**Hand-over after the customer visit: animatronic right hand on a display stand**

The customer builds show figures for theme parks. They want a life-size electric right hand, bare metal with its works in view, on its own stand. It will play short gesture shows on an indoor shelf every day and serve for training technicians.

What they need:

- An adult's proportions: 165 to 210 mm from the heel of the hand to the middle fingertip, and no more than 100 mm across the four knuckles.
- Thumb and fingers move separately and curl naturally at all their joints. Each finger knuckle bends at least 70°, the thumb's root at least 50°.
- Any digit closes within 0.6 s when it carries nothing.
- Each fingertip carries 100 g.
- The hand keeps its pose when the power goes off.
- A fingertip can be rocked by no more than 1.5 mm.
- The foot takes at most 180 mm of shelf, and the shelf above is 340 mm up. There is free shelf beside and behind it for cables. The stand is not fixed down and must not tip when the highest fingertip is pushed sideways with 1 N.
- At most 1.1 kg with its connectors, since staff carry it about.
- A motor can be changed without soldering.

It plugs into their show console. That has five servo channels, each with 24 V at up to 0.4 A for a motor and 5 V for an incremental position sensor with two channels. The cables use push-pull connectors of size 0B, with two poles for the motor and four for the sensor.

They take 20 hands a year. Our side is a small precision machining shop. That number pays for no moulds or dies, and one fitter assembles each hand at the bench.

**Design reasoning**

**What the brief asks of one finger**

The middle finger is the longest, 102.5 mm from knuckle to tip, so it sets the drive. About 25° into its travel the tip is still 100 mm from the knuckle, and the middle joint turns as fast as the knuckle. One newton there asks 100 + 51 + about 16 = 0.17 N m at the knuckle, or about 0.19 N m with the finger's own weight. The console has five channels, so each digit gets one motor. The pose must hold without power.

**1. Five motors inside the palm**

The knuckles stand about 23 mm apart and the fingers fan out. The drive axes are therefore only about 17 mm apart at their lower ends. That allows a drive 16 mm wide and a 12 mm motor.

Motors in the foot with cords would leave the palm free. But a cord only pulls, so every finger would need a second cord, or a return spring whose force the motor would have to carry.

**2. A lead screw, not gears at the knuckle**

The gearmotor gives 5 mN m at 3250 rpm. Gears at the knuckle would need another 0.19 / 0.005 = 38:1. A 4:1 bevel pair would leave nearly 10:1 to find, and the finger would still need a brake.

An M3 × 0.5 screw does both jobs:

- **Thrust:** with greased friction of 0.12 its efficiency is 0.30, so 2π × 0.005 × 0.30 / 0.0005 = 19 N.
- **Holding:** its helix is 3.4° and the friction angle 7.9°, so it locks itself. A 1 mm lead would have 7.7° and hold by luck.
- **Speed:** the stroke is 18 mm. At 4500 rpm that takes 18 / 37.5 = 0.48 s. A 0.35 mm lead would take 0.69 s.

The nut's arm about the knuckle is 10.4 mm with the finger straight, 13.2 mm at 25° and 11.1 mm at 80°. The torque there is 0.19, 0.25 and 0.21 N m.

**3. A drive that rocks, so that the screw only pulls and pushes**

The nut hangs on two pins in the first segment, and the motor block rocks on a pin at its foot. Both pins cross the screw's axis, so the finger's load does not bend the screw and the nut needs no guide. The block rocks only about 3°.

Two 618/4 ball bearings in the motor plate take the thrust both ways. At stall that is 56 N, a quarter of one bearing's static rating of 225 N, which is the most thrust makers advise for bearings so small. That leaves no margin, and at a friction of 0.08 a stall gives 73 N. So the motor current must be limited below stall. The motor's flatted shaft slides in a slot in the screw, 0.5 mm short of its bottom, so no thrust reaches the gearhead.

The nut is acetal. Each of its pins bears on 1.3 mm of it, so at stall it sees 28 / (2 × 1.3) = 11 MPa.

**4. The outer joints follow through links**

A link straight from the palm to the second segment would bend the finger the wrong way. As the knuckle closes, its anchor comes 5.4 mm nearer and pushes the finger straight. So a short link turns a rocker in the first segment, and the rocker pulls a long link. A further link works the tip. At 80° the middle joint reaches 86° and the end joint 60°.

The long link is forked, because the screw passes through it when the finger closes. The thumb has one joint fewer and no tip link.

**5. Hinges at the back, and two flat stops**

The hinge pins lie 2 mm under the back of the finger, which leaves the palm side free to fold. The fingers' segments are 12 mm wide channels of 7075 aluminium with 2.2 mm cheeks; the thumb's is 13.4 mm wide.

At each knuckle, flat faces meet 2° beyond straight and 3° beyond full travel. The open stop is also the zero for homing. A magnet on the motor's rear shaft turns over an incremental sensor in the cap below.

**6. Fits that can be reamed and ground**

Play adds up through the links, so clipped pins are ground to 1.99 mm for 2 H7 holes. Dowels of 2.02 mm are pressed into the forks and run in 2.03 mm eyes. In the links hardened 420 steel runs on bronze, with grease.

**7. Palm and stand**

One milled plate carries the finger bars. The two middle knuckles stand 6 mm further back, which arches the palm. The thumb has a mount of its own, because its back lies at 67° to the plate.

The foot is a plywood disc, 160 × 18 mm. Hand and stand weigh about 0.8 kg without connectors, and their centre lies within 7 mm of the post. The disc stands on a 78 mm radius, so tipping takes 0.8 × 9.81 × 71 / 304 = 1.8 N at the top fingertip. A 100 mm disc would tip at about 0.8 N. A steel disc of the same size would weigh 2.8 kg.

**8. Leads that cross no finger joint**

Two 3.2 mm leads leave each block beside its foot, one for the motor and one for the sensor. They hang past the post to connectors that lie on the base and on the shelf beside and behind it. Both are soldered to the sensor board and potted. The motor plugs into that board with two pins.

**Making**

At 20 hands a year every piece we make is cut from stock, except the sensor boards.

- **Segments, tips, palm plate, thumb mount, finger bars:** milled from 7075 and nickel plated. A segment takes four set-ups, and most inside corners keep a 1.5 mm cutter radius.
- **Links and rockers:** reamed and outlined in phosphor bronze strip.
- **Hinge pins, link pins and link dowels:** turned from 420 wire, hardened and ground.
- **Lead screw:** turned from 420 bar bought quenched and tempered. Its thread runs out above a cone, with no neck.
- **Motor plate:** bearing seat and motor pilot bored in one set-up, so they share an axis. The retainer's thread follows on the lathe.
- **Collar, retainer, post:** turned from 303.
- **Nut:** tapped while the acetal block is whole, then outlined.
- **Wrist pieces, socket, motor blocks:** milled from 6061.
- **Base:** routed and varnished.
- **Bought:** gearmotors, bearings, magnets, clips, the nut's pins, the thumb mount's dowels, screws, connectors.

**Assembly and service**

1. Press the links into a chain, lay it in the first segment, and hinge on the second segment, tip and finger bar.
2. Solder and pot the leads in the sensor cap.
3. Build the cartridge: motor, plate, bearings, screw, retainer, collar.
4. Slide the cap into the motor block from behind, then lower the cartridge in from above. A flat on its spigot lets it in one way round only.
5. Run on the nut, then pin the drive at its foot and at the nut.
6. Screw the fingers to the palm plate, middle ones first, then add the thumb on its dowels.
7. Fit socket, post and wrist to the base, and clamp the hand on.
8. Mate the connectors and home all digits slowly together.

To change a motor, unmate the leads and unscrew the digit from the palm plate, after any digit in its way. Draw the foot pin and, with their set screws loosened, the nut's two pins, and take the drive out forwards. Loosen the cap's set screw, undo the plate and unplug the cartridge. Nut, collar, retainer and screw come off to reach the motor's two face screws. The new motor needs a magnet bonded to its rear shaft.

**Check against the brief**

- **Hand length:** met, 187 mm of 165 to 210 mm.
- **Width at the knuckles:** met, 88 mm of 100 mm over the nut pins.
- **Bend:** met, 80° at the fingers and 60° at the thumb for the 70° and 50° asked. Each digit has its own motor, but the show must keep thumb and index out of each other's way.
- **Closing time:** not fully shown. 0.48 s at steady speed leaves 0.12 s of the 0.6 s to start and stop in, to be worked out with the rotor's inertia.
- **100 g at a fingertip:** met by calculation, 0.19 N m needed and 0.25 available at the hardest point. It depends on grease: at a dry friction of 0.2 the torque falls to about 0.17 N m, which is too little, so a greasing interval must be set.
- **Pose without power:** shown only for a friction of 0.12, 3.4° against 7.9°. Below about 0.05 the screw runs back, so the greased nut's least friction must be measured before release.
- **Fingertip play of 1.5 mm:** missed. The estimate is 4 to 5 mm at the middle finger, to be measured. No spring takes it up. Before release each digit's pins must be ground to suit their own holes, and its nut and bearings set up without end play. A middle finger built so must rock by no more than 1.5 mm and still lift 100 g. The model doesn't have these closer fits yet.
- **Foot and height:** met, 160 mm of 180 mm, and 304 mm of 340 mm with the fingers straight.
- **Tipping at 1 N:** met by calculation, 1.8 N.
- **Mass:** met by estimate, 950 g of 1.1 kg.
- **Motor supply:** to be tested. At rated load the motor runs at two thirds of its free speed, so 1.7 W at the shaft takes 1.7 / 16 = 0.11 A before losses. A stall takes three times that, 0.32 A of the 0.4 A.
- **Connectors and sensor:** connectors met, size 0B with two and four poles. The sensor board has pads for 5 V and channels A and B, but its chip isn't in the model yet and must be chosen.
- **Motor change without soldering:** met, its two pins plug in.
- **Daily running:** nut wear is to be tested. The nut can be replaced.

Weak spots still open:

- Nothing in a digit gives way. About 56 × 13.2 / 167 = 4.4 N at a fingertip already puts the most thrust makers advise on a bearing, so the hand is carried by its post. Each drive needs a part that slips or springs.
- A push on a motor block bends its screw. The block has to rock, so a fixed rest can't take the push; a guard fixed to the palm plate must keep hands off.
- A digit driven into a stop at full speed may wedge and have to be freed by hand at its collar. The customer must be asked whether the console can slow it ahead of its stops.

design.py (build123d, millimetres) builds the pieces and their assembly, and ends with product, the parts list, where each made piece names the folder of its shop programs. Its other words: bodies: what moves as one, the first standing still; joins: how the copies of a body hold; joints: a tree, each at 0 in the pose drawn; stops: copies that meet at the end of a range; loops: pins that close a linkage; couples: gears, screws, belts and cables; cables: drawn only; order: each copy with the way it comes from, and how far; show: about six seconds of the product at work; yearly: how many are made in a year; spec: the ratings, loads, sizes and flows of such a product; drives: what moves each axis; tools: tool points with their payload. Part 1 of 2:

FILE: design.py
"""Electric animatronic right hand on a display stand: five lead-screw drives, each closing one digit through bronze links."""

from collections import namedtuple
from functools import cache
from math import acos, atan, atan2, cos, degrees, pi, radians, sin, tan

from build123d import *


ADD, CUT, KEEP = Mode.ADD, Mode.SUBTRACT, Mode.INTERSECT
LEAD_IN, REAM_STOCK = 0.3, 0.15

# ---------------------------------------------------------------- digits
# A digit's frame: origin on the knuckle pin, x along that pin, y toward the back, z toward the tip. Pairs are (y, z).
# lean: fan, pitch and roll on the palm. bent: the knuckle's angle as drawn. reach: its full travel from straight.
Digit = namedtuple("Digit", "name at lean first second tip bent reach")
SECONDS = {"Short": 20, "Medium": 23, "Long": 28}
REACH, THUMB_REACH = 80, 60  # the links take a finger's middle joint to 86 and its end joint to 60
OPEN_STOP, OVERTRAVEL = -2, 3  # flat faces of the knuckle meet at this angle, and so far past the reach
OUTER_Y, INNER_Y = 14, 20  # the two middle knuckles stand further back, which arches the palm
INDEX = Digit("Index", (32, OUTER_Y, 198), (7.5, 0, 0), 45, "Medium", "Finger", 39, REACH)
MIDDLE = Digit("Middle", (9, INNER_Y, 202), (2, 0, 0), 51, "Long", "Finger", 26, REACH)
RING = Digit("Ring", (-13.8, INNER_Y, 198.5), (-3.5, 0, 0), 49, "Long", "Finger", 23, REACH)
LITTLE = Digit("Little", (-36.5, OUTER_Y, 193), (-8.5, 0, 0), 38, "Short", "Little", 39, REACH)
THUMB = Digit("Thumb", (60.5, -26, 156.5), (37, 22, -65.5), 35, None, "Thumb", 37, THUMB_REACH)
FINGERS = [INDEX, MIDDLE, RING, LITTLE]
DIGITS = [*FINGERS, THUMB]

# Pivots of the linkage, with the digit straight
ANCHOR = (0, -6.4)  # short link on the metacarpal
ROCKER_AT = (-6.2, 5.3)  # rocker in the first segment
ROCKER_IN, ROCKER_OUT = (-5.7, -0.5), (-5.3, 11.9)  # its eyes for the short and the long link
TRUNNION = (-10, 9.8)  # nut in the first segment
SECOND_PIN = (-3.9, 4.2)  # long link in the second segment, from the middle hinge
LINK_NOSE = (-3.2, 8.3)  # tip link on the long link, from the middle hinge
TIP_PIN, THUMB_PIN = (-2.5, 4.7), (-5, 4.5)  # link in a tip, from the end hinge
FOOT = (-13, -61.5)  # motor block on the metacarpal

# Pins and eyes, greased: the clipped pins run in 2 H7; a link dowel is pressed into both 2 H7 cheeks of a fork and runs in the eye between them
PIN_HOLE, PIN_D, DOWEL_D, DOWEL_HOLE = 2, 1.99, 2.02, 2.03
CLIP_GROOVE, CLIP_D, CLIP_T, GROOVE_W = 1.5, 4, 0.4, 0.45  # DIN 6799 size 1.5
HINGE_PIN_L, LINK_PIN_L, CLIP_X = 12, 13, 5.1
RECESS_X, RECESS_W = 5.05, 4.4
SLIT_W, SLIT_DEPTH = 0.5, 4.2
EYE_R, LINK_EYE_R, SHANK_R = 2, 1.85, 1.2
PIN_CHAMFER, EYE_LEAD_IN = 0.3, 0.2
DOWEL_L, DOWEL_CHAMFER = 6, 0.2  # a trunnion pin stands 0.8 out of its boss, so that pliers can draw it

# Segments
WIDTH, THUMB_WIDTH, CHANNEL, TONGUE = 12, 13.4, 7.6, 7.4
BACK, WEB_Y, EDGE_R = EYE_R, 0.8, 1.5
END_GAP = 2.3  # a cheek's back corner stops so far short of the next hinge
CORNER_R = 1.2
MILL_R = 1.5  # inside corners keep the cutter's radius
POCKET_DEPTH, POCKET_R = 1.1, 1.1
FIRST_ROOT, THUMB_ROOT = 10, 7.5  # length of the root's edge, which is the closed stop
HEEL_Y = 0.5  # the heel, from here to the back, is the open stop
FIRST_CHIN, FIRST_BELLY = (-12.7, 8), (-12.7, 12.5)
FIRST_END, THUMB_END = (-9.3, -11.2), (-12, -10)  # palm corner, from the next hinge
FIRST_POCKET = [(-0.3, 4.8), (-3.4, 4.8), (-3.4, 18), (-8, 18)]
FIRST_POCKET_END = [(-7, -11), (-0.3, -6.6)]
FIRST_WALL, WINDOW_W, WINDOW_MIN, WINDOW_SHORT = 5.5, 6.4, 21, 23
THUMB_BRIDGE, THUMB_WINDOW_W = (3.1, 4.1), 7
BOSS_R, BOSS_X, BOSS_FLAT, TRUNNION_X, LOCK_X, LOCK_L = 2.4, 7.4, 3.4, 2.2, 5.6, 3
SECOND_ROOT, SECOND_END, SECOND_WALL = (-7.4, 5), (-7, -7), 4.6
SECOND_POCKET, SECOND_POCKET_END = [(0, 7.6), (-5, 7.6)], [(-5, -7.4), (0, -5.2)]
SECOND_BRIDGE, SECOND_WINDOW = (8.4, 9.8), 13.6

# Tips. rows: z, width, palm y, back y, corner radius. nail: from z, to z, width, floor y.
Tip = namedtuple("Tip", "rows heel pin nail notch_y")
TIPS = {
    "Finger": Tip([(-3, 12, -6.6, 2.1, 1.6), (2, 12, -6.7, 2.3, 1.6), (7, 12, -6.7, 2.7, 1.9), (12, 11.7, -6.3, 2.4, 2.3), (16.2, 10.8, -5.2, 1.4, 2.3),
                   (19.6, 9.2, -3.7, 1.7, 2.1), (22.2, 6.8, -2, 2.1, 1.7), (23.5, 3.8, -0.5, 1.7, 0.9)], (-6.7, 1.7), TIP_PIN, (9.2, 19, 5.2, -1.8), -4.4),
    "Little": Tip([(-3, 12, -6.5, 2.1, 1.6), (2, 12, -6.6, 2.2, 1.6), (6.5, 12, -6.5, 2.5, 1.9), (10.5, 11.4, -6, 2.2, 2.3), (13.6, 10.3, -5, 1.4, 2.3),
                   (16.4, 8.7, -3.6, 1.6, 2.1), (18.4, 6.4, -2, 2, 1.7), (19.5, 3.6, -0.6, 1.6, 0.9)], (-6.7, 1.7), TIP_PIN, (9.2, 16, 4.6, -1.4), -4.4),
    "Thumb": Tip([(-3, 13.4, -10.2, 2.1, 1.6), (0, 13.4, -10.3, 2.1, 1.6), (3, 13.4, -10.4, 2.3, 1.6), (9, 13.4, -10.6, 2.2, 2), (15, 13, -10.2, 1.2, 2.5), (19.5, 12, -8.8, 1.1, 2.6),
                  (23.2, 10.3, -6.9, 1.2, 2.4), (26.2, 7.6, -4.8, 0.9, 2), (27.8, 4.2, -3, -0.3, 1.1)], (-10.4, 2.3), THUMB_PIN, (9.4, 21.8, 6.4, -4), -4.4),
}
TIP_SLOT_END, TIP_SLOT_OVER = 8.3, 2.3
TIP_NOTCH, TIP_NOTCH_R = 2.8, 1  # the notch stops short of the link pin's hole, and its tight corners clear the tongue

# Links
LINK_W, EYE_W, FORK_W, ARM_W, SCREW_WAY = 6, 3, 3.2, 3.4, 3.6
ROCKER_FORK, ROCKER_SHOULDER = 4, 2.4
LONG_SHANK_R, NOSE_FORK, FORK_MIN, FORK_SHORT, THUMB_BLADE = 1.5, 6.4, 14.5, 28, 9
TIP_LINK_KNEE = (-1.7, -4.5)  # bowed to pass under the end hinge

# Metacarpal: the bar that carries one digit and its drive
BAR_FRONT, BAR_END, BAR_SCREWS = -1, -64, (-22, -47)
BAR_CHEEK = [(BACK, -2.4), (-0.2, -2.4), (-6.2, -10.4), (-6.2, -11.6), (BAR_FRONT, -15.5)]
BAR_SLOT, SHORT_LINK_R = (-10.6, -2), 1  # tight corners clear the short link's edges
LUG_W, LUG_R = 3.4, 2.3

# ---------------------------------------------------------------- drive
# A drive's frame: origin on the block's foot pin, z along the lead screw. Foot pin and trunnions both cross that axis, so the screw is not bent.
BLOCK, BLOCK_TOP, HEAD_LOW, LEG_TOP, LEG_W, BLOCK_CHAMFER = 16, 39, 30.5, 27, 8, 0.4
LEG_BACK = [(5, 15), (BLOCK / 2, 18)]  # the legs keep the head's depth down to the cap's box
YOKE_GAP, YOKE_LOW, YOKE_FLOOR, SILL_TOP, SILL_Y = 12.2, 2.7, 4.2, 5.8, -3.1
EAR_R, EAR_GAP, BLOCK_BORE = 3, 3.6, 12.3
PLATE_T, PLATE_SCREW = 3.5, 6.1
PLATE_TOP = BLOCK_TOP + PLATE_T
# The plate's spigot has a flat, so it enters the block one way only, and 3 mm before the motor's pins reach their receptacles
SPIGOT_D, SPIGOT_FLAT, SPIGOT_CORNER, SPIGOT_PLAY = 14, 6.5, 2.2, 0.03
# Two 618/4 ball bearings in the spigot take the screw's thrust both ways, and its bending. A threaded retainer clamps their outer rings
# on the spigot's solid floor, whatever their width; the inner rings lie between the screw's flange and the collar
BEARING_BORE, BEARING_D, BEARING_W, BEARING_RING, BEARING_RACE = 4, 9, 2.5, 5.2, 7.5
RETAINER_D, RETAINER_T, RETAINER_BORE, RETAINER_SUNK, SPANNER_X, SPANNER_HOLE = 13, 2, 7.8, 1.9, 5, 1.2  # M13 x 0.5
RETAINER_THREAD = (2, 2.9)  # depth of the plate's thread, which is turned to full form all the way down, and of its core
SEAT_FLOOR, FACE_WEB, FLANGE_ROOM, SEAT_LEAD_IN = 1.9, 0.8, 6.2, 0.2
BEARING_TOP = PLATE_TOP - RETAINER_SUNK
BEARING_Z = BEARING_TOP - 2 * BEARING_W
BEARING_LEVELS = [BEARING_Z, BEARING_Z + BEARING_W]
# The gearmotor hangs under that floor on its pilot and two face screws, which lie off the diameter, so that it fits one way round only
MOTOR_D, MOTOR_L, GEARHEAD_L, MOTOR_SEAM, ROTOR_D = 12, 26, 8, 0.15, 4
PILOT_D, PILOT_L, PILOT_PLAY, FACE_PCD, FACE_ANGLES, FACE_HOLE, FACE_SCREW_L, FACE_TAP = 5, 0.7, 0.02, 9, (10, 170), 1.7, 3, 2.8
# Its shaft has two flats and slides in a slot in the screw's end, 0.5 short of the bottom: it gives torque and takes no thrust
SHAFT_D, SHAFT_L, SHAFT_FLATS, SHAFT_FLAT_L, REAR_D, REAR_L = 2, 3.8, 1.5, 2.9, 1, 1.2
SLOT_L, SLOT_W, SLOT_R, SLOT_DEPTH = 2.4, 1.55, 0.5, 3
MOTOR_FACE = BEARING_Z - SEAT_FLOOR
MOTOR_END, SHAFT_TOP = MOTOR_FACE - MOTOR_L, MOTOR_FACE + SHAFT_L
END_FLOAT = 0.4  # under the spigot and under the motor
SPIGOT_FLOOR, CAP_SEAT = MOTOR_FACE - END_FLOAT, MOTOR_END - END_FLOAT
MAGNET_D, MAGNET_T = 4, 1
TERMINALS = {"M+": (2.5, 2.6), "M-": (-2.5, 2.6)}  # the motor's two pins plug into the board, behind the magnet
TERMINAL_D, TERMINAL_L, RECEPTACLE_D, RECEPTACLE_L, RECEPTACLE_FUNNEL = 0.5, 2, 1.5, 2.3, 0.4
CAP_W, CAP_FRONT, CAP_TOP, CAP_CHIN, CAP_SCREW_Z, CAP_SCREW_L = 12, -7.2, 17.6, 6.4, 16, 2
CAP_BORE, CAP_LOW, CAP_WINDOW, CAP_RIM, CHIP_ROOM = 12.05, 5.1, 3, (4.4, 5.1), (4, 4.2)
BOX_W, BOX_FRONT, BOX_BACK, BOX_TOP = 14, 5.2, 11, 14.8  # the cap widens behind the legs
FIN_Y, FIN_TOP = (9.8, 10.8), 22  # and a thin fin rises from that box
WELL_W, WELL_L, LEAD_X, LEAD_Y, LEAD_HOLE, JACKET_END = 3.4, 12.4, 4.4, 8.5, 3.3, 10  # both leads rise through the board into a well there
WELL_FRONT = LEAD_Y - WELL_W / 2
BOARD_W, BOARD_T, BOARD_FRONT, BOARD_FLARE, BOARD_CORNER = 8.6, 0.8, -2.9, 4, 0.8
PEGS, PEG_D, PEG_HOLE = [(-3.3, 5.5), (3.3, 5.5)], 1.2, 1.25  # two pegs of the cap locate the board; the yoke's floor, 0.1 below, backs it
PAD_PITCH, PAD_ROW = 1.6, 0.75
BOARD_Z = CAP_LOW - BOARD_T
COLLAR_D, COLLAR_H, COLLAR_Z, HUB_D, HUB_H = 12.5, 5.5, 42.8, 5.6, 0.6
CLAMP_OFFSET, CLAMP_SEAT, GRUB_Z, GRUB_L = 3.7, 1.7, 1.8, 4
SLIT_END = -5  # the slit runs on past the bore and leaves a thin hinge
SCREW_D, LEAD, SCREW_TOP, SCREW_CHAMFER = 3, 0.5, 73, 0.4  # M3 x 0.5, right hand
SCREW_FLANGE, JOURNAL_TOP, RUN_OUT = 0.6, 48.2, 0.8  # the thread runs out above a cone, with no neck
FLANGE_ROOT_R = 0.1  # the largest root radius that lets a 618/4's inner ring lie flat on the flange
GRUB_GROOVE_D, GRUB_GROOVE_W = 3.6, 2.2  # the collar's set screw bears in a groove, at any angle
NUT_L, NUT_R, NUT_FRONT, NUT_EDGE_R, NUT_BORE_X, NUT_HOLE = 6, 2.5, 3.8, 1.5, 2.1, 2.02

# Gearmotor, behind its 4:1 stage: 5 mN m at 3250 rpm; it stalls at three times that torque and runs free at 4875 rpm
SHAFT_TORQUE, OVERLOAD = 0.005, 3
SHAFT_RPM = 4500  # moving a digit that carries nothing
THREAD_FRICTION = 0.12  # the screw runs in PTFE grease
HELIX = atan(LEAD / (pi * (SCREW_D - 0.65 * LEAD)))
SCREW_EFFICIENCY = tan(HELIX) / tan(HELIX + atan(THREAD_FRICTION / cos(radians(30))))
THRUST = 2 * pi * SHAFT_TORQUE * SCREW_EFFICIENCY / (LEAD / 1000)  # N
LEVER = 12.8  # the nut's arm about the knuckle is 10.4 with the digit straight and 14 at most; the drives are rated at its mean

# ---------------------------------------------------------------- palm, wrist and stand
PALM_TOP, PALM_LOW = -10.5, 117
SEAT_DEPTH, SEAT_W = 1.2, 12.1  # seats of the two inner metacarpals
PALM_ARCH = [(-43, 17), (-2, 25), (39, 17)]  # its back, as (x, y)
PALM_SWEEP = [(26, 150), (23.5, 128), (19.5, PALM_LOW)]  # its back toward the wrist, as (y, z)
PALM_EDGE = [(20, PALM_LOW), (28, 122.3), (32, 129), (34.5, 150)]  # thumb side, as (x, z)
PALM_EYE, PALM_EYE_D, STEP_OFFSET = (-6, 129.5), 3, 7
SCREW_GRIP, SPOT_D = 2, {2.5: 5.2, 3: 6.2}  # under the screws' heads
MOUNT_SCREWS, MOUNT_DOWELS = [(27.8, 129.2), (21, 125.6)], [(21, 130.6), (26.2, 124.2)]  # as (x, z)
DOWEL_DEPTH = (3.1, 3.6)  # reamed and drilled; the dowels sit tight in the palm plate and slip into the mount
MOUNT_BACK, MOUNT_PLATE, MOUNT_EDGE_R = 6.5, (-51.5, -16.5), 3
MOUNT_SECTION = [(-6.2, MOUNT_BACK), (-9, MOUNT_BACK), (-24, 3.4), (-38, -2), (-38, -5.3), (-10, -5.3), (-6.2, 0.5)]  # thumb frame, (x, y)
MOUNT_TOE, MOUNT_TOE_X, MOUNT_TOE_Z = -9, -16, -45  # a pad on its front widens the seat
MOUNT_SIDE = [(-6, -27.6), (-39, -33.9), (-39, -66), (-26, -66), (-6, MOUNT_PLATE[0])]  # thumb frame, (x, z)
MOUNT_EAR_R, MOUNT_SEAM = 4, 0.3  # plate and wedge are one piece, their seam a fine vee along the crest
MOUNT_HOLES = [(-16.5, -0.6, 6, -37.5), (-23.3, -1.2, 4, -35.5)]  # x, y, diameter, floor z
INDEX_ROOM, INDEX_ROOM_FLOOR = 8.4, [(-4.5, -66.5), (-10, -70.5)]  # the mount gives way to the index drive and its leads; index frame
WRIST_X, WRIST_Y, WRIST_TOP = (-18.5, 12), (-5.5, 13), 126
CLAMP_Y, TONGUE_Y, PALM_FOOT_Y, WRIST_CHAMFER = -1, 4, 9, 0.8
WRIST_SCREWS, WRIST_SCREW_Z = (-13, 6.5), 121.6
FLANGE_X, FLANGE_Y, FLANGE_Z, FLANGE_CORNER = (-19.5, 15.5), (-7, 14), (104.5, 108.5), 3.5
FLANGE_SCREWS = [(-14, 6.5), (8.5, 6.5)]
POST_D, POST_SEAM, POST_SPIGOT, POST_PLAY, POST_PROUD = 12, 85, 7, 0.03, 2.5
WRIST_BOSS_D, WRIST_BOSS_H, WRIST_PILOT = 9, 2, 3.5  # the flange's boss centres the wrist block, which stands 1 clear of the post
POST_LOCK, POST_LOCK_Z, POST_FLAT, POST_FLAT_L = 2.5, 96, 3, 6
POST_LOCKS = {(0, -1, 0): 5, (1, 0, 0): 3}  # each set screw's side and length
BASE_D, BASE_T, BASE_EDGE_R, POST_SUNK = 160, 18, 2, 8
# The post is keyed and screwed into a flanged socket, which is let into the base from below
FOOTING_D, FOOTING_T, FOOTING_SUNK, FOOTING_BOSS, FOOTING_TOP, FOOTING_PCD = 44, 2.5, 3, 18, 13, 35
FOOTING_CBORE_D, FOOTING_CBORE, KEY_FLAT, KEY_PLAY, WOOD_PLAY = 13, 5.5, 5, 0.05, 0.2
WOOD_SCREW, WOOD_SCREW_L, WOOD_HEAD, WOOD_PILOT, WOOD_PILOT_L = 3, 14, 6, 2, 12

# Screws: clearance hole, pitch, and the head's diameter and height
CLEAR = {1.6: 1.8, 2.5: 2.7, 3: 3.4, 6: 6.6}
PITCH = {1.6: 0.35, 2: 0.4, 2.5: 0.45, 3: 0.5, 6: 1, RETAINER_D: 0.5}
CAP_HEAD = {1.6: (3, 1.6), 3: (5.5, 3)}
CHEESE_HEAD, CHEESE_SLOT = (3, 1), (0.4, 0.45)  # DIN 84 M1.6
BUTTON_HEAD = {2.5: (4.7, 1.4), 3: (5.7, 1.65), 6: (10.5, 3.3)}
SOCKET = {1.6: 1.5, 2.5: 1.5, 3: 2, 6: 4}
WASHER = (6.4, 12, 1.6)
# Blind threads: depth of thread and depth of the core hole
BLOCK_TAP, PALM_TAP, MOUNT_TAP, WRIST_TAP, POST_TAP = (3.8, 4.8), (7, 8.2), (5, 6.2), (5, 6.2), (12, 15)

# Leads and size 0B push-pull connectors
LEAD_D, CORE_D, EXTENSION_D, SLEEVE_WALL, SLEEVE_L = 3.2, 0.5, 4, 0.5, 23
TIE_W, TIE_T, TIE_HEAD = 1.8, 0.8, (3.4, 2.8)
PLUG_D, PLUG_L, PLUG_NOSE_D, PLUG_NOSE_L, SOCKET_L, COLLET_D, COLLET_L = 9.5, 26, 7, 10, 35.5, 7.4, 6


# ---------------------------------------------------------------- plane geometry
def V(pair):
    return Vector(*pair)


def turned(pair, angle):
    return V(pair).rotate(Axis.Z, angle)


def bearing_of(v):
    return degrees(atan2(v.Y, v.X))


def beyond(pair, length):
    """A place given from a hinge that lies so far up the digit."""
    return pair[0], pair[1] + length


def four_bar(pivot, pin, driver, driver_now):
    """How far the arm pivot-pin turns when the link's other end goes from driver to driver_now."""
    arm, link = V(pin) - V(pivot), (V(pin) - V(driver)).length
    side = 1 if (V(driver) - V(pivot)).cross(arm).Z > 0 else -1
    span = driver_now - V(pivot)
    corner = degrees(acos((arm.length**2 + span.length**2 - link**2) / (2 * arm.length * span.length)))
    return (bearing_of(span) + side * corner - bearing_of(arm) + 180) % 360 - 180


def tangent_point(point, radius, hand=1):
    """Where the line from a point touches an eye round the origin."""
    return tuple(turned((radius, 0), bearing_of(V(point)) + hand * degrees(acos(radius / V(point).length))))[:2]


def outline(points, radius=0, rounded=None):
    with BuildSketch() as sketch:
        with BuildLine():
            Polyline(*points, close=True)
        make_face()
        if radius:
            corners = points if rounded is None else rounded
            fillet([v for v in sketch.vertices() if any((Vector(v) - V(c)).length < 1e-4 for c in corners)], radius)
    return sketch.sketch


def strap(*eyes, path, radius):
    """A link's side view: a shank along the path, and an eye at each pin."""
    with BuildSketch() as sketch:
        for a, b in zip(path, path[1:]):
            SlotCenterPoint((V(a) + V(b)) / 2, V(b), 2 * radius)
        with Locations(*map(V, eyes)):
            Circle(LINK_EYE_R)
    return sketch.sketch


def disc(at, radius):
    with BuildSketch() as sketch:
        with Locations(V(at)):
            Circle(radius)
    return sketch.sketch


def window(x0, x1, y0, y1, radius=0):
    return outline([(x0, y0), (x1, y0), (x1, y1), (x0, y1)], radius)


# ---------------------------------------------------------------- features of the piece being built
def across(sketch, x0, x1, mode=ADD):
    """A side view (y, z) extruded from x0 to x1."""
    extrude(Plane.YZ.offset(x0) * sketch, x1 - x0, dir=(1, 0, 0), mode=mode)


def centred(sketch, width, mode=ADD):
    across(sketch, -width / 2, width / 2, mode)


def both_sides(sketch, inner, outer, mode=CUT):
    across(sketch, inner, outer, mode)
    across(sketch, -outer, -inner, mode)


def through(sketch, y0, y1, mode=ADD):
    """A front view (x, z) extruded from y0 to y1."""
    extrude(Plane.XZ.offset(-y0) * sketch, y1 - y0, dir=(0, 1, 0), mode=mode)


def upright(sketch, z0, z1, mode=ADD):
    extrude(Plane.XY.offset(z0) * sketch, z1 - z0, dir=(0, 0, 1), mode=mode)


def groove(width, z0, z1, y0, y1, radius=MILL_R):
    """A milled way along the middle of a digit's piece."""
    through(window(-width / 2, width / 2, z0, z1, radius), y0, y1, CUT)


def shoulders(width, z):
    """Thins a link to a blade from z on."""
    for side in (-1, 1):
        through(window(side * width / 2, side * BLOCK, z, z + BLOCK, MILL_R), -BLOCK, BLOCK, CUT)


def pin_holes(*places, mouth, d=PIN_HOLE, sides=(-1, 1), lead_in=LEAD_IN):
    """Holes along x, countersunk where they come out at x = mouth."""
    for at in places:
        centred(disc(at, d / 2), 2 * BLOCK, CUT)
        for side in sides:
            countersink((side * mouth, *tuple(at)[:2]), (-side, 0, 0), d, lead_in)


def link_eyes(*places, width, d=PIN_HOLE):
    """A link is countersunk on the side that its pins come from."""
    pin_holes(*places, mouth=width / 2, d=d, sides=(1,), lead_in=EYE_LEAD_IN)


def countersink(at, way, d, depth=LEAD_IN):
    over = 0.1
    with Locations(Plane(at, z_dir=way).offset(-over)):
        Cone(d / 2 + depth + over, d / 2, depth + over, align=(Align.CENTER, Align.CENTER, Align.MIN), mode=CUT)


def bore(at, way, d, depth):
    with Locations(Plane(at, z_dir=way)):
        Cylinder(d / 2, depth, align=(Align.CENTER, Align.CENTER, Align.MIN), mode=CUT)


def tapped(at, way, d, depths):
    """A blind thread, with the core hole running on beyond it."""
    bore(at, way, d, depths[0])
    bore(at, way, d - PITCH[d], depths[1])


def reamed(at, way, d, depths):
    """A blind reamed hole with a lead-in, the drilled one running on beyond it."""
    bore(at, way, d, depths[0])
    bore(at, way, round(d, 1) - REAM_STOCK, depths[1])
    countersink(at, way, d)


def clip_recess(at, toward):
    """Sinks a link pin's clips; open to one edge, so that they slide on."""
    far = V(at) + turned((8, 0), toward)
    with BuildSketch() as recess:
        SlotCenterPoint((V(at) + far) / 2, far, RECESS_W)
    both_sides(recess.sketch, RECESS_X, BLOCK)


def hinge_eye(z):
    """The end of a tongue: its rim is chamfered to enter the next segment, and it is slit for the hinge pin's clip."""
    half = TONGUE / 2
    centred(disc((0, z), EYE_R), TONGUE)
    for side in (-1, 1):
        rim = outline([(side * half, EYE_R - LEAD_IN), (side * half, EYE_R + LEAD_IN), (side * (half - 2 * LEAD_IN), EYE_R + LEAD_IN)])
        revolve(Pos(0, 0, z) * rim, Axis((0, 0, z), (1, 0, 0)), 180, mode=CUT)
    centred(window(-BLOCK, BLOCK, z - SLIT_DEPTH, z + BLOCK), SLIT_W, CUT)
    pin_holes((0, z), mouth=half)


def hinge_tongue(length, wall):
    centred(window(-EYE_R, EYE_R, length - wall, length), TONGUE)
    hinge_eye(length)


def rounded_bar(width, near, far, length):
    """A segment's body: between its back and a palm edge through two points, the four long edges rounded."""
    slope = (far[0] - near[0]) / (far[1] - near[1])
    ends = (-2 * EYE_R, length)
    with BuildPart() as body:
        centred(outline([(BACK, ends[0]), (BACK, ends[1]), *[(near[0] + slope * (z - near[1]), z) for z in ends[::-1]]]), width)
        fillet([e for e in body.edges() if e.bounding_box().size.Z > 1], EDGE_R)
    return body.part


def revolved(points):
    """A turned shape from its (radius, z) corners."""
    revolve(Plane.XZ * outline(points), Axis.Z)


def hex_socket(top, across_flats, depth):
    with BuildSketch() as key:
        RegularPolygon(across_flats / 2, 6, major_radius=False)
    upright(key.sketch, top - depth, top, CUT)


# ---------------------------------------------------------------- where things lie
def digit_frame(digit):
    fan, pitch, roll = digit.lean
    return Pos(*digit.at) * Rot(0, fan, 0) * Rot(pitch, 0, 0) * Rot(0, 0, roll)


def on(pair, angle=0, x=0):
    """A step to (y, z), and a turn about the pin there."""
    return Pos(x, *tuple(pair)[:2]) * Rot(angle, 0, 0)


def point(place, x=0, y=0, z=0):
    return (place * Pos(x, y, z)).position


def way(place, x=0, y=0, z=0):
    return point(place, x, y, z) - point(place)


def link_pin_of(digit):
    """Where the long link ends, from the first segment's root."""
    return beyond(SECOND_PIN if digit.second else THUMB_PIN, digit.first)


def long_link_eyes(digit):
    """The long link's pins in its own frame, in which it lies along z, and the angle at which it sits."""
    span = V(link_pin_of(digit)) - V(ROCKER_OUT)
    angle = bearing_of(span) - 90
    return V((0, span.length)), turned(V(beyond(LINK_NOSE, digit.first)) - V(ROCKER_OUT), -angle), angle


def tip_link_eye(second):
    return V(beyond(TIP_PIN, SECONDS[second])) - V(LINK_NOSE)


@cache
def pose(digit, bent=None):
    """Each moving body's place, and the angles of the outer joints, with the knuckle bent so far."""
    bent = digit.bent if bent is None else bent
    hinge, pin = V((0, digit.first)), V(link_pin_of(digit))
    anchor = turned(ANCHOR, -bent)
    rock = four_bar(ROCKER_AT, ROCKER_IN, ANCHOR, anchor)
    eye_in, eye_out = (V(ROCKER_AT) + turned(V(e) - V(ROCKER_AT), rock) for e in (ROCKER_IN, ROCKER_OUT))
    middle = four_bar(hinge, pin, ROCKER_OUT, eye_out)
    swing = bearing_of(hinge + turned(pin - hinge, middle) - eye_out) - 90
    reach = turned(TRUNNION, bent) - V(FOOT)
    tilt = bearing_of(reach) - 90
    bar = digit_frame(digit)
    first = bar * Rot(bent, 0, 0)
    p = {"bar": bar, "first": first, "rocker": first * on(ROCKER_AT, rock), "long": first * on(eye_out, swing),
         "short": first * on(anchor, bearing_of(eye_in - anchor) - 90), "block": bar * on(FOOT, tilt),
         "nut": first * on(TRUNNION, tilt - bent), "middle angle": middle, "nut height": reach.length}
    p["tip"] = p["second"] = first * on(hinge, middle)
    if digit.second:
        length = SECONDS[digit.second]
        nose = turned(eye_out + turned(long_link_eyes(digit)[1], swing) - hinge, -middle)
        p["end angle"] = four_bar((0, length), beyond(TIP_PIN, length), LINK_NOSE, nose)
        p["tip"] = p["second"] * on((0, length), p["end angle"])
        span = V((0, length)) + turned(TIP_PIN, p["end angle"]) - nose
        p["tip link"] = p["second"] * on(nose, bearing_of(span) - bearing_of(tip_link_eye(digit.second)))
    return p


def on_palm(digit, x, z):
    """A point of a finger's frame in the palm's front view."""
    p = point(digit_frame(digit), x, 0, z)
    return p.X, p.Z


def on_seat(places):
    """Places of the front view, on the face where the thumb's mount meets the palm plate."""
    return [Vector(x, OUTER_Y + BACK, z) for x, z in places]


def palm_screws():
    """Size and place on its seat of each screw that comes through the palm plate from behind."""
    return [(2.5, point(digit_frame(d), 0, BACK, z)) for d in FINGERS for z in BAR_SCREWS] + [(3, at) for at in on_seat(MOUNT_SCREWS)]


# ---------------------------------------------------------------- stand and wrist
POST_LOW, POST_TOP, FOOTING_LOW = BASE_T - POST_SUNK, FLANGE_Z[1] + POST_PROUD, FOOTING_SUNK - FOOTING_T
FOOTING_HOLES = [tuple(turned((FOOTING_PCD / 2, 0), angle))[:2] for angle in range(0, 360, 90)]
BASE_BORES = [(FOOTING_D + 2 * WOOD_PLAY, FOOTING_SUNK), (FOOTING_BOSS + WOOD_PLAY, FOOTING_TOP + WOOD_PLAY), (POST_D + WOOD_PLAY, BASE_T)]


def make_base():
    with BuildPart() as base:
        upright(disc((0, 0), BASE_D / 2), 0, BASE_T)
        fillet(base.edges().filter_by(GeomType.CIRCLE), BASE_EDGE_R)
        for d, depth in BASE_BORES:
            bore((0, 0, 0), (0, 0, 1), d, depth)
        for x, y in FOOTING_HOLES:
            bore((x, y, FOOTING_SUNK), (0, 0, 1), WOOD_PILOT, WOOD_PILOT_L)
    return base.part


def make_post_socket():
    """The base screw draws the post on to its floor, metal on metal; a flat keys the post"""
    rim, boss = FOOTING_D / 2, FOOTING_BOSS / 2
    with BuildSketch() as key:
        Circle(POST_D / 2 + KEY_PLAY)
        split(bisect_by=Plane.XZ.offset(KEY_FLAT + KEY_PLAY), keep=Keep.BOTTOM)
        fillet(key.vertices().group_by(Axis.Y)[0], 1)
    with BuildPart() as socket:
        revolved([(0, FOOTING_LOW), (rim, FOOTING_LOW), (rim, FOOTING_SUNK), (boss, FOOTING_SUNK), (boss, FOOTING_TOP), (0, FOOTING_TOP)])
        upright(key.sketch, POST_LOW, FOOTING_TOP, CUT)
        chamfer(socket.faces().sort_by(Axis.Z)[-1].edges(), LEAD_IN)
        bore((0, 0, 0), (0, 0, 1), CLEAR[6], POST_LOW)
        bore((0, 0, 0), (0, 0, 1), FOOTING_CBORE_D, FOOTING_CBORE)
        for x, y in FOOTING_HOLES:
            bore((x, y, FOOTING_LOW), (0, 0, 1), CLEAR[WOOD_SCREW], FOOTING_T)
            countersink((x, y, FOOTING_LOW), (0, 0, 1), CLEAR[WOOD_SCREW], (WOOD_HEAD - CLEAR[WOOD_SCREW]) / 2)
    return socket.part


POST_PROFILE = [(POST_D / 2 - LEAD_IN, POST_LOW), (POST_D / 2, POST_LOW + LEAD_IN), (POST_D / 2, POST_SEAM - LEAD_IN), (POST_D / 2 - LEAD_IN, POST_SEAM),
                ((POST_SPIGOT - POST_PLAY) / 2, POST_SEAM), ((POST_SPIGOT - POST_PLAY) / 2, POST_TOP - 0.5), ((POST_SPIGOT - POST_PLAY) / 2 - 0.5, POST_TOP)]


def make_post():
    with BuildPart() as post:
        revolved([(0, POST_LOW), *POST_PROFILE, (0, POST_TOP)])
        tapped((0, 0, POST_LOW), (0, 0, 1), 6, POST_TAP)
        centred(window(-POST_D, -KEY_FLAT, POST_LOW, FOOTING_TOP + 1), POST_D, CUT)
        for side in POST_LOCKS:
            with Locations(Plane((0, 0, POST_LOCK_Z), x_dir=(0, 0, 1), z_dir=side).offset(POST_FLAT)):
                Box(POST_FLAT_L, POST_D, POST_D, align=(Align.CENTER, Align.CENTER, Align.MIN), mode=CUT)
    return post.part


def make_wrist_flange():
    with BuildPart() as flange:
        upright(window(*FLANGE_X, *FLANGE_Y), *FLANGE_Z)
        chamfer(flange.edges().filter_by(Axis.Z), FLANGE_CORNER)
        upright(disc((0, 0), POST_D / 2), POST_SEAM, FLANGE_Z[0])
        upright(disc((0, 0), (WRIST_BOSS_D - POST_PLAY) / 2), FLANGE_Z[1], FLANGE_Z[1] + WRIST_BOSS_H)
        chamfer(flange.faces().sort_by(Axis.Z)[-1].edges(), LEAD_IN)
        bore((0, 0, POST_SEAM), (0, 0, 1), POST_SPIGOT, POST_TOP)
        chamfer(flange.faces().sort_by(Axis.Z)[0].edges(), LEAD_IN)
        for x, y in FLANGE_SCREWS:
            bore((x, y, FLANGE_Z[0]), (0, 0, 1), CLEAR[3], POST_D)
        for side in POST_LOCKS:
            bore((0, 0, POST_LOCK_Z), side, POST_LOCK, POST_D)
    return flange.part


def make_wrist_block():
    with BuildPart() as block:
        upright(window(*WRIST_X, *WRIST_Y, MILL_R), FLANGE_Z[1], PALM_LOW)
        upright(window(*WRIST_X, TONGUE_Y, PALM_FOOT_Y), PALM_LOW, WRIST_TOP)
        chamfer(block.faces().sort_by(Axis.Z)[-1].edges().filter_by(Axis.X), WRIST_CHAMFER)
        bore((0, 0, FLANGE_Z[1]), (0, 0, 1), WRIST_BOSS_D, WRIST_PILOT)
        countersink((0, 0, FLANGE_Z[1]), (0, 0, 1), WRIST_BOSS_D)
        for x, y in FLANGE_SCREWS:
            tapped((x, y, FLANGE_Z[1]), (0, 0, 1), 3, WRIST_TAP)
        for x in WRIST_SCREWS:
            bore((x, TONGUE_Y, WRIST_SCREW_Z), (0, 1, 0), CLEAR[3], POST_D)
    return block.part


def make_wrist_clamp():
    with BuildPart() as clamp:
        through(window(*WRIST_X, PALM_LOW, WRIST_TOP), CLAMP_Y, TONGUE_Y)
        chamfer(clamp.faces().sort_by(Axis.Y)[0].edges(), WRIST_CHAMFER)
        for x in WRIST_SCREWS:
            bore((x, CLAMP_Y, WRIST_SCREW_Z), (0, 1, 0), CLEAR[3], POST_D)
    return clamp.part


def make_palm_plate():
    half, low, high = WIDTH / 2, OUTER_Y + BACK, INNER_Y + BACK
    top = [on_palm(d, x, PALM_TOP) for d in (INDEX, MIDDLE, RING, LITTLE) for x in (half, -half)]
    edge = [(WRIST_X[0], PALM_LOW), *PALM_EDGE, on_palm(INDEX, half, BAR_SCREWS[1] + 4), *top, on_palm(LITTLE, -half, BAR_END), (WRIST_X[0], WRIST_TOP)]
    with BuildSketch() as arch:
        with BuildLine():
            ThreePointArc(*PALM_ARCH)
            Polyline(PALM_ARCH[-1], (PALM_ARCH[-1][0], 0), (PALM_ARCH[0][0], 0), PALM_ARCH[0])
        make_face()
    with BuildSketch() as sweep:
        with BuildLine():
            ThreePointArc(*PALM_SWEEP)
            Polyline(PALM_SWEEP[-1], (2 * high, PALM_LOW), (2 * high, PALM_SWEEP[0][1]), PALM_SWEEP[0])
        make_face()
    hollow = [on_palm(LITTLE, STEP_OFFSET, 20), on_palm(LITTLE, STEP_OFFSET, BAR_END + 2), (WRIST_X[0] + 2, WRIST_TOP + 1), (WRIST_X[1], WRIST_TOP + 1),
              on_palm(INDEX, -STEP_OFFSET, BAR_END), on_palm(INDEX, -STEP_OFFSET, 20)]
    with BuildPart() as palm:
        through(outline(edge), low, 2 * high)
        through(window(*WRIST_X, PALM_LOW, WRIST_TOP), PALM_FOOT_Y, low)
        upright(arch.sketch, PALM_LOW, MIDDLE.at[2], KEEP)
        centred(sweep.sketch, BASE_D, CUT)
        through(outline(hollow, 3, hollow[1:5]), low, high - SEAT_DEPTH, CUT)
        for d in (MIDDLE, RING):
            seat = [on_palm(d, x * SEAT_W / 2, z) for x, z in ((-1, 0), (-1, BAR_END - 2), (1, BAR_END - 2), (1, 0))]
            through(outline(seat, 2), high - SEAT_DEPTH, high, CUT)
        for size, at in palm_screws():
            bore(at, (0, 1, 0), CLEAR[size], high)
            bore(at + Vector(0, SCREW_GRIP, 0), (0, 1, 0), SPOT_D[size], high)
        for at in on_seat(MOUNT_DOWELS):
            reamed(at, (0, 1, 0), PIN_HOLE, DOWEL_DEPTH)
        for x in WRIST_SCREWS:
            tapped((x, PALM_FOOT_Y, WRIST_SCREW_Z), (0, 1, 0), 3, PALM_TAP)
        bore((PALM_EYE[0], low, PALM_EYE[1]), (0, 1, 0), PALM_EYE_D, high)
    return palm.part


TO_THUMB = digit_frame(THUMB).inverse()
CREST_X = MOUNT_SECTION[1][0]
CREST_TOP = MOUNT_SIDE[0][1] + (MOUNT_SIDE[1][1] - MOUNT_SIDE[0][1]) * (CREST_X - MOUNT_SIDE[0][0]) / (MOUNT_SIDE[1][0] - MOUNT_SIDE[0][0])


def seam(level):
    """The section of the vee along the mount's crest, in a face at this level."""
    return outline([(CREST_X, level - MOUNT_SEAM), (CREST_X + 1, level - MOUNT_SEAM + 1), (CREST_X - 1, level - MOUNT_SEAM + 1)])


def make_thumb_mount():
    """In the thumb's frame: a plate for its metacarpal, and a wedge that is dowelled and screwed to the palm plate."""
    half, side, (heel, front), into = WIDTH / 2, MOUNT_SECTION[0][0], MOUNT_SECTION[4], way(TO_THUMB, 0, -1, 0)
    (_, high), (_, low) = INDEX_ROOM_FLOOR
    with BuildPart() as room:
        across(outline([(BASE_D, 0), (BASE_D, high), *INDEX_ROOM_FLOOR, (-BASE_D, low), (-BASE_D, 0)]), -BASE_D, INDEX_ROOM)
    section = [(side, BACK), (half, BACK), (half, MOUNT_BACK), (side, MOUNT_BACK)]
    ear = [(side, MOUNT_PLATE[0]), (half, MOUNT_PLATE[0]), (half, MOUNT_PLATE[1]), (side, MOUNT_PLATE[1])]
    with BuildPart() as plate:
        upright(outline(section, MOUNT_EDGE_R, section[2:3]), *MOUNT_PLATE)
        through(outline(ear, MOUNT_EAR_R, ear[2:]), -BLOCK, BLOCK, KEEP)
    with BuildPart() as mount:
        upright(outline(MOUNT_SECTION), MOUNT_SIDE[2][1], 0)
        upright(window(heel, MOUNT_TOE_X, MOUNT_TOE, front), MOUNT_SIDE[2][1], MOUNT_TOE_Z)
        through(outline(MOUNT_SIDE), -BLOCK, BLOCK, KEEP)
        split(bisect_by=Plane(point(TO_THUMB, 0, OUTER_Y + BACK, 0), z_dir=into), keep=Keep.TOP)
        add(TO_THUMB * digit_frame(INDEX) * room.part, mode=CUT)
        add(plate.part)
        upright(seam(MOUNT_BACK), MOUNT_SIDE[2][1], 0, CUT)
        through(seam(CREST_TOP), -BLOCK, BLOCK, CUT)
        for z in BAR_SCREWS:
            bore((0, BACK, z), (0, 1, 0), CLEAR[2.5], BLOCK)
            bore((0, BACK + SCREW_GRIP, z), (0, 1, 0), SPOT_D[2.5], BLOCK)
        for x, y, d, floor in MOUNT_HOLES:
            bore((x, y, floor), (0, 0, 1), d, BLOCK)
        for at in on_seat(MOUNT_SCREWS):
            tapped(point(TO_THUMB, *at), into, 3, MOUNT_TAP)
        for at in on_seat(MOUNT_DOWELS):
            reamed(point(TO_THUMB, *at), into, DOWEL_HOLE, DOWEL_DEPTH)
    return mount.part


# ---------------------------------------------------------------- digits
def make_metacarpal():
    foot_y, foot_z = FOOT
    with BuildPart() as bar:
        centred(outline([*BAR_CHEEK, (BAR_FRONT, BAR_END), (BACK, BAR_END)], 0.8, BAR_CHEEK[2:4]), WIDTH)
        groove(CHANNEL, BAR_CHEEK[-1][1] - 2, 0, -BLOCK, -EYE_R)
        centred(outline([(BACK, 0), (BACK, -4), (-1, -4), (-EYE_R, 0)]), TONGUE)
        hinge_eye(0)
        centred(outline([(foot_y, foot_z - LUG_R), (BAR_FRONT, BAR_END), (BAR_FRONT, foot_z + LUG_R), (foot_y, foot_z + LUG_R)]), LUG_W)
        centred(disc(FOOT, LUG_R), LUG_W)
        groove(FORK_W, *BAR_SLOT, -BLOCK, BLOCK, SHORT_LINK_R)
        clip_recess(ANCHOR, 0)
        pin_holes(ANCHOR, mouth=RECESS_X)
        pin_holes(FOOT, mouth=LUG_W / 2)
        for z in BAR_SCREWS:
            bore((0, BACK, z), (0, -1, 0), 2.5, BLOCK)
    return bar.part


def width_of(digit):
    return WIDTH if digit.second else THUMB_WIDTH


def first_root(digit):
    """A first segment's root, from its back to its palm side. The heel lies flat on the metacarpal's shoulder at the open stop, the edge on its slope at the closed one."""
    shoulder = BAR_CHEEK[0][1]
    heel = [turned((y, shoulder), -OPEN_STOP) for y in (BACK + 1, HEEL_Y)]
    near, far = (turned(p, -digit.reach - OVERTRAVEL) for p in BAR_CHEEK[1:3])
    edge = [near + (far - near).normalized() * along for along in (-1, FIRST_ROOT if digit.second else THUMB_ROOT)]
    return [tuple(p)[:2] for p in (*heel, tangent_point(heel[1], EYE_R, -1), *edge)]


def make_first_segment(digit):
    length, width = digit.first, width_of(digit)
    corner = beyond(FIRST_END if digit.second else THUMB_END, length)
    root = first_root(digit)
    side = [*root, FIRST_CHIN, FIRST_BELLY, corner, (BACK, length - END_GAP), (BACK + 1, length - END_GAP)]
    pocket = FIRST_POCKET + [beyond(p, length) for p in FIRST_POCKET_END]
    window_end = max(WINDOW_MIN, length - WINDOW_SHORT)
    with BuildSketch() as profile:
        add(outline(side, CORNER_R, [root[-1], corner]))
        Circle(EYE_R)
    with BuildPart() as first:
        add(rounded_bar(width, FIRST_BELLY, corner, length))
        centred(profile.sketch, BLOCK, KEEP)
        both_sides(disc(TRUNNION, BOSS_R), CHANNEL / 2, BOSS_X, ADD)
        both_sides(window(FIRST_BELLY[0], TRUNNION[0], TRUNNION[1] - BOSS_FLAT / 2, TRUNNION[1] + BOSS_FLAT / 2), CHANNEL / 2, BOSS_X, ADD)
        groove(CHANNEL, -BLOCK, length - FIRST_WALL, -BLOCK, WEB_Y)
        groove(CHANNEL, 0, 2 * length, -BLOCK, -EYE_R)
        if digit.second:
            groove(CHANNEL, -BLOCK, window_end, 0, BLOCK)
        else:
            groove(CHANNEL, -BLOCK, THUMB_BRIDGE[0], 0, BLOCK)
            groove(THUMB_WINDOW_W, THUMB_BRIDGE[1], window_end, 0, BLOCK)
        hinge_tongue(length, FIRST_WALL)
        both_sides(outline(pocket, POCKET_R), width / 2 - POCKET_DEPTH, width)
        clip_recess(ROCKER_AT, -115)
        for at, mouth in (((0, 0), width / 2), (ROCKER_AT, RECESS_X), (TRUNNION, BOSS_X)):
            pin_holes(at, mouth=mouth)
        for x in (-LOCK_X, LOCK_X):
            bore((x, *TRUNNION), (0, -1, 0), 1.6, BLOCK)
    return first.part


def make_second_segment(size):
    length = SECONDS[size]
    corner = beyond(SECOND_END, length)
    side = [(BACK + 1, 0), (0, 0), tangent_point(SECOND_ROOT, EYE_R), SECOND_ROOT, corner, (BACK, length - END_GAP), (BACK + 1, length - END_GAP)]
    pocket = SECOND_POCKET + [beyond(p, length) for p in SECOND_POCKET_END]
    with BuildSketch() as profile:
        add(outline(side, CORNER_R, [SECOND_ROOT, corner]))
        Circle(EYE_R)
    with BuildPart() as second:
        add(rounded_bar(WIDTH, SECOND_ROOT, corner, length))
        centred(profile.sketch, BLOCK, KEEP)
        groove(CHANNEL, -BLOCK, length - SECOND_WALL, -BLOCK, WEB_Y)
        groove(CHANNEL, 0, 2 * length, -BLOCK, -EYE_R)
        groove(CHANNEL, -BLOCK, SECOND_BRIDGE[0], 0, BLOCK)
        groove(WINDOW_W, SECOND_BRIDGE[1], SECOND_WINDOW, 0, BLOCK)
        hinge_tongue(length, SECOND_WALL)
        both_sides(outline(pocket, POCKET_R), WIDTH / 2 - POCKET_DEPTH, WIDTH)
        clip_recess(SECOND_PIN, 180)
        pin_holes((0, 0), mouth=WIDTH / 2)
        pin_holes(SECOND_PIN, mouth=RECESS_X)
    return second.part


def make_tip(kind):
    tip = TIPS[kind]
    nail_from, nail_to, nail_w, nail_floor = tip.nail
    touch = V(tangent_point(tip.heel, EYE_R))
    with BuildSketch() as root:
        add(outline([(2 * EYE_R, EYE_R), (EYE_R, 0), (0, 0), tuple(touch)[:2], tuple(touch + (V(tip.heel) - touch) * 1.5)[:2], (-BLOCK, -BLOCK), (2 * EYE_R, -BLOCK)]))
        Circle(EYE_R, mode=CUT)
    with BuildPart() as end:
        for z, width, palm, back, radius in tip.rows:
            with BuildSketch(Plane.XY.offset(z)):
                with Locations((0, (palm + back) / 2)):
                    RectangleRounded(width, back - palm, radius)
        loft()
        centred(root.sketch, 2 * BLOCK, CUT)
        groove(CHANNEL, -BLOCK, TIP_NOTCH, tip.notch_y, BLOCK, TIP_NOTCH_R)
        groove(FORK_W, -BLOCK, TIP_SLOT_END, -BLOCK, tip.pin[0] + TIP_SLOT_OVER)
        with BuildSketch() as nail:
            with Locations((0, (nail_from + nail_to) / 2)):
                SlotOverall(nail_to - nail_from, nail_w, rotation=90)
        through(nail.sketch, nail_floor, BLOCK, CUT)
        clip_recess(tip.pin, 180)
        pin_holes((0, 0), mouth=tip.rows[0][1] / 2)
        pin_holes(tip.pin, mouth=RECESS_X)
    return end.part


ROCKER_EYES = [V(e) - V(ROCKER_AT) for e in (ROCKER_IN, ROCKER_OUT)]

def make_rocker():
    """Turns the short link's push into the long link's pull."""
    eye_in, eye_out = ROCKER_EYES
    with BuildPart() as rocker:
        centred(strap(eye_in, (0, 0), eye_out, path=[eye_in, (0, 0), eye_out], radius=LONG_SHANK_R), TONGUE)
        shoulders(ARM_W, ROCKER_SHOULDER)
        groove(FORK_W, -BLOCK, eye_in.Y + ROCKER_FORK, -BLOCK, BLOCK, SHORT_LINK_R)
        link_eyes((0, 0), eye_in, width=TONGUE)
        link_eyes(eye_out, width=ARM_W, d=DOWEL_HOLE)
    return rocker.part


SHORT_LINK = (V(ROCKER_IN) - V(ANCHOR)).length


def make_short_link():
    eyes = [(0, 0), (0, SHORT_LINK)]
    with BuildPart() as link:
        centred(strap(*eyes, path=eyes, radius=SHANK_R), EYE_W)
        link_eyes(eyes[0], width=EYE_W)
        link_eyes(eyes[1], width=EYE_W, d=DOWEL_HOLE)
    return link.part


def make_long_link(digit):
    """Forked round the lead screw. A finger's reaches past its pin to work the tip link."""
    pin, nose, _ = long_link_eyes(digit)
    eyes = [V((0, 0)), pin, nose] if digit.second else [V((0, 0)), pin]
    with BuildPart() as link:
        centred(strap(*eyes, path=eyes, radius=LONG_SHANK_R), LINK_W)
        groove(SCREW_WAY, -BLOCK, max(FORK_MIN, digit.first - FORK_SHORT), -BLOCK, BLOCK)
        if digit.second:
            groove(FORK_W, nose.Y - NOSE_FORK, nose.Y + BLOCK, -BLOCK, BLOCK)
        else:
            shoulders(EYE_W, pin.Y - THUMB_BLADE)
        link_eyes(pin, width=LINK_W if digit.second else EYE_W)
        link_eyes(*eyes[::2], width=LINK_W)
    return link.part


def make_tip_link(size):
    eye = tip_link_eye(size)
    with BuildPart() as link:
        centred(strap((0, 0), eye, path=[(0, 0), eye + V(TIP_LINK_KNEE), eye], radius=SHANK_R), EYE_W)
        link_eyes((0, 0), width=EYE_W, d=DOWEL_HOLE)
        link_eyes(eye, width=EYE_W)
    return link.part


HINGE_GROOVES, LINK_GROOVES = [0], [-CLIP_X - CLIP_T / 2, CLIP_X + CLIP_T / 2]


def make_pin(length, grooves, d=PIN_D, bevel=PIN_CHAMFER):
    r, half = d / 2, length / 2
    with BuildPart() as pin:
        revolved([(0, -half), (r - bevel, -half), (r, bevel - half), (r, half - bevel), (r - bevel, half), (0, half)])
        for z in grooves:
            revolve(Plane.XZ * window(CLIP_GROOVE / 2, PIN_D, z - GROOVE_W / 2, z + GROOVE_W / 2), Axis.Z, mode=CUT)
    return pin.part


def make_hinge_pin():
    return make_pin(HINGE_PIN_L, HINGE_GROOVES)


def make_link_pin():
    return make_pin(LINK_PIN_L, LINK_GROOVES)


def make_link_dowel():
    return make_pin(DOWEL_L, [], DOWEL_D, DOWEL_CHAMFER)


# ---------------------------------------------------------------- drive
PLATE_HOLES = [(x, y) for x in (-PLATE_SCREW, PLATE_SCREW) for y in (-PLATE_SCREW, PLATE_SCREW)]
FACE_HOLES = [tuple(turned((FACE_PCD / 2, 0), angle))[:2] for angle in FACE_ANGLES]
FACE_SEAT, FACE_SPOT = MOTOR_FACE + FACE_WEB, CHEESE_HEAD[0] + 0.2


def spigot(play=0):
    """Round, with a flat toward the back."""
    with BuildSketch() as section:
        Circle((SPIGOT_D - play) / 2)
        split(bisect_by=Plane.XZ.offset(play / 2 - SPIGOT_FLAT), keep=Keep.TOP)
        fillet(section.vertices().group_by(Axis.Y)[-1], SPIGOT_CORNER)
    return section.sketch


def make_motor_block():
    """A yoke: the head takes the motor plate's spigot, two legs run down beside the motor to a fork on the foot pin."""
    half, leg, gap = BLOCK / 2, LEG_W / 2, YOKE_GAP / 2
    side = [(-half, BLOCK_TOP), (-half, HEAD_LOW), (-leg, LEG_TOP), (-leg, YOKE_LOW), (leg, YOKE_LOW), *LEG_BACK, (half, BLOCK_TOP)]
    y, z = tangent_point((-leg, YOKE_LOW), EAR_R)
    with BuildPart() as block:
        centred(outline(side, 3, [side[2], side[5]]), BLOCK)
        upright(spigot(), SPIGOT_FLOOR, BLOCK_TOP, CUT)
        chamfer(block.faces().sort_by(Axis.Z)[-1].inner_wires()[0].edges(), LEAD_IN)
        both_sides(outline([(-leg, YOKE_LOW), (y, z), (-y, z), (leg, YOKE_LOW)]), EAR_GAP / 2, RECESS_X, ADD)
        both_sides(disc((0, 0), EAR_R), EAR_GAP / 2, RECESS_X, ADD)
        through(window(-gap, gap, SILL_TOP, LEG_TOP, 1), -half, half, CUT)
        through(window(-gap, gap, CAP_TOP, HEAD_LOW, 2), -half, half, CUT)
        through(window(-gap, gap, YOKE_FLOOR, LEG_TOP, 1), SILL_Y, half, CUT)
        bore((0, 0, BLOCK_TOP), (0, 0, -1), BLOCK_BORE, BLOCK_TOP - LEG_TOP)
        countersink((0, 0, SPIGOT_FLOOR), (0, 0, -1), BLOCK_BORE, SEAT_LEAD_IN)
        for x, y in PLATE_HOLES:
            tapped((x, y, BLOCK_TOP), (0, 0, -1), 1.6, BLOCK_TAP)
        pin_holes((0, 0), mouth=RECESS_X)
    return block.part


def make_motor_plate():
    """The top of the block's head. Its spigot houses both bearings and carries the gearmotor, on one axis."""
    top, down = (0, 0, PLATE_TOP), (0, 0, -1)
    with BuildPart() as plate:
        upright(window(-BLOCK / 2, BLOCK / 2, -BLOCK / 2, BLOCK / 2), BLOCK_TOP, PLATE_TOP)
        chamfer(plate.faces().sort_by(Axis.Z)[-1].edges(), BLOCK_CHAMFER)
        upright(spigot(SPIGOT_PLAY), MOTOR_FACE, BLOCK_TOP)
        chamfer(plate.faces().sort_by(Axis.Z)[0].edges(), LEAD_IN)
        tapped(top, down, RETAINER_D, RETAINER_THREAD)
        for d, floor in ((BEARING_D, BEARING_Z), (FLANGE_ROOM, FACE_SEAT), (PILOT_D, MOTOR_FACE)):
            bore(top, down, d, PLATE_TOP - floor)
        countersink((0, 0, PLATE_TOP - RETAINER_THREAD[1]), down, BEARING_D, SEAT_LEAD_IN)
        countersink((0, 0, MOTOR_FACE), (0, 0, 1), PILOT_D, SEAT_LEAD_IN)
        for x, y in FACE_HOLES:
            bore((x, y, PLATE_TOP), down, FACE_SPOT, PLATE_TOP - FACE_SEAT)
            bore((x, y, FACE_SEAT), down, FACE_HOLE, FACE_WEB)
        for x, y in PLATE_HOLES:
            bore((x, y, PLATE_TOP), down, CLEAR[1.6], PLATE_T)
    return plate.part


def make_bearing_retainer():
    """A threaded ring that bears on the upper bearing's outer ring; a pin spanner turns it"""
    r, hole = RETAINER_D / 2, RETAINER_BORE / 2
    with BuildPart() as ring:
        revolved([(hole, 0), (r - LEAD_IN, 0), (r, LEAD_IN), (r, RETAINER_T), (hole, RETAINER_T)])
        for x in (-SPANNER_X, SPANNER_X):
            bore((x, 0, 0), (0, 0, 1), SPANNER_HOLE, RETAINER_T)
    return ring.part


def make_gearmotor_case():
    """Motor 18 long and planetary head 8 long, with a seam between them; a pilot and two threads in its face, two terminal pins in its end."""
    r, pilot, joint = MOTOR_D / 2, (PILOT_D - PILOT_PLAY) / 2, MOTOR_FACE - GEARHEAD_L
    with BuildPart() as case:
        revolved([(0, MOTOR_END), (r - LEAD_IN, MOTOR_END), (r, MOTOR_END + LEAD_IN), (r, joint - MOTOR_SEAM), (r - MOTOR_SEAM, joint), (r, joint + MOTOR_SEAM),
                  (r, MOTOR_FACE - LEAD_IN), (r - LEAD_IN, MOTOR_FACE), (pilot, MOTOR_FACE), (pilot, MOTOR_FACE + PILOT_L), (0, MOTOR_FACE + PILOT_L)])
        bore((0, 0, 0), (0, 0, 1), ROTOR_D + 0.06, BLOCK_TOP)
        for x, y in FACE_HOLES:
            bore((x, y, MOTOR_FACE), (0, 0, -1), 1.6, FACE_TAP)
        for at in TERMINALS.values():
            upright(disc(at, TERMINAL_D / 2), MOTOR_END - TERMINAL_L, MOTOR_END)
    return case.part


def make_gearmotor_shaft():
    """Rotor, planetary stage and output shaft as one piece"""
    with BuildPart() as shaft:
        for d, z0, z1 in ((REAR_D, MOTOR_END - REAR_L, MOTOR_END), (ROTOR_D, MOTOR_END, MOTOR_FACE), (SHAFT_D, MOTOR_FACE, SHAFT_TOP)):
            upright(disc((0, 0), d / 2), z0, z1)
        chamfer(shaft.faces().sort_by(Axis.Z)[-1].edges(), 2 * DOWEL_CHAMFER)
        for side in (-1, 1):
            centred(window(side * SHAFT_FLATS / 2, side * SHAFT_D, SHAFT_TOP - SHAFT_FLAT_L, SHAFT_TOP), SHAFT_D, CUT)
    return shaft.part


def flared(front, width, flare):
    """A plan that widens at 45 degrees toward the cap's back."""
    side = [(width / 2, front), (width / 2, flare), (BOX_W / 2, flare + (BOX_W - width) / 2), (BOX_W / 2, BOX_BACK)]
    return side + [(-x, y) for x, y in side[::-1]]


def well():
    with BuildSketch() as slot:
        with Locations((0, LEAD_Y)):
            SlotOverall(WELL_L, WELL_W)
    return slot.sketch
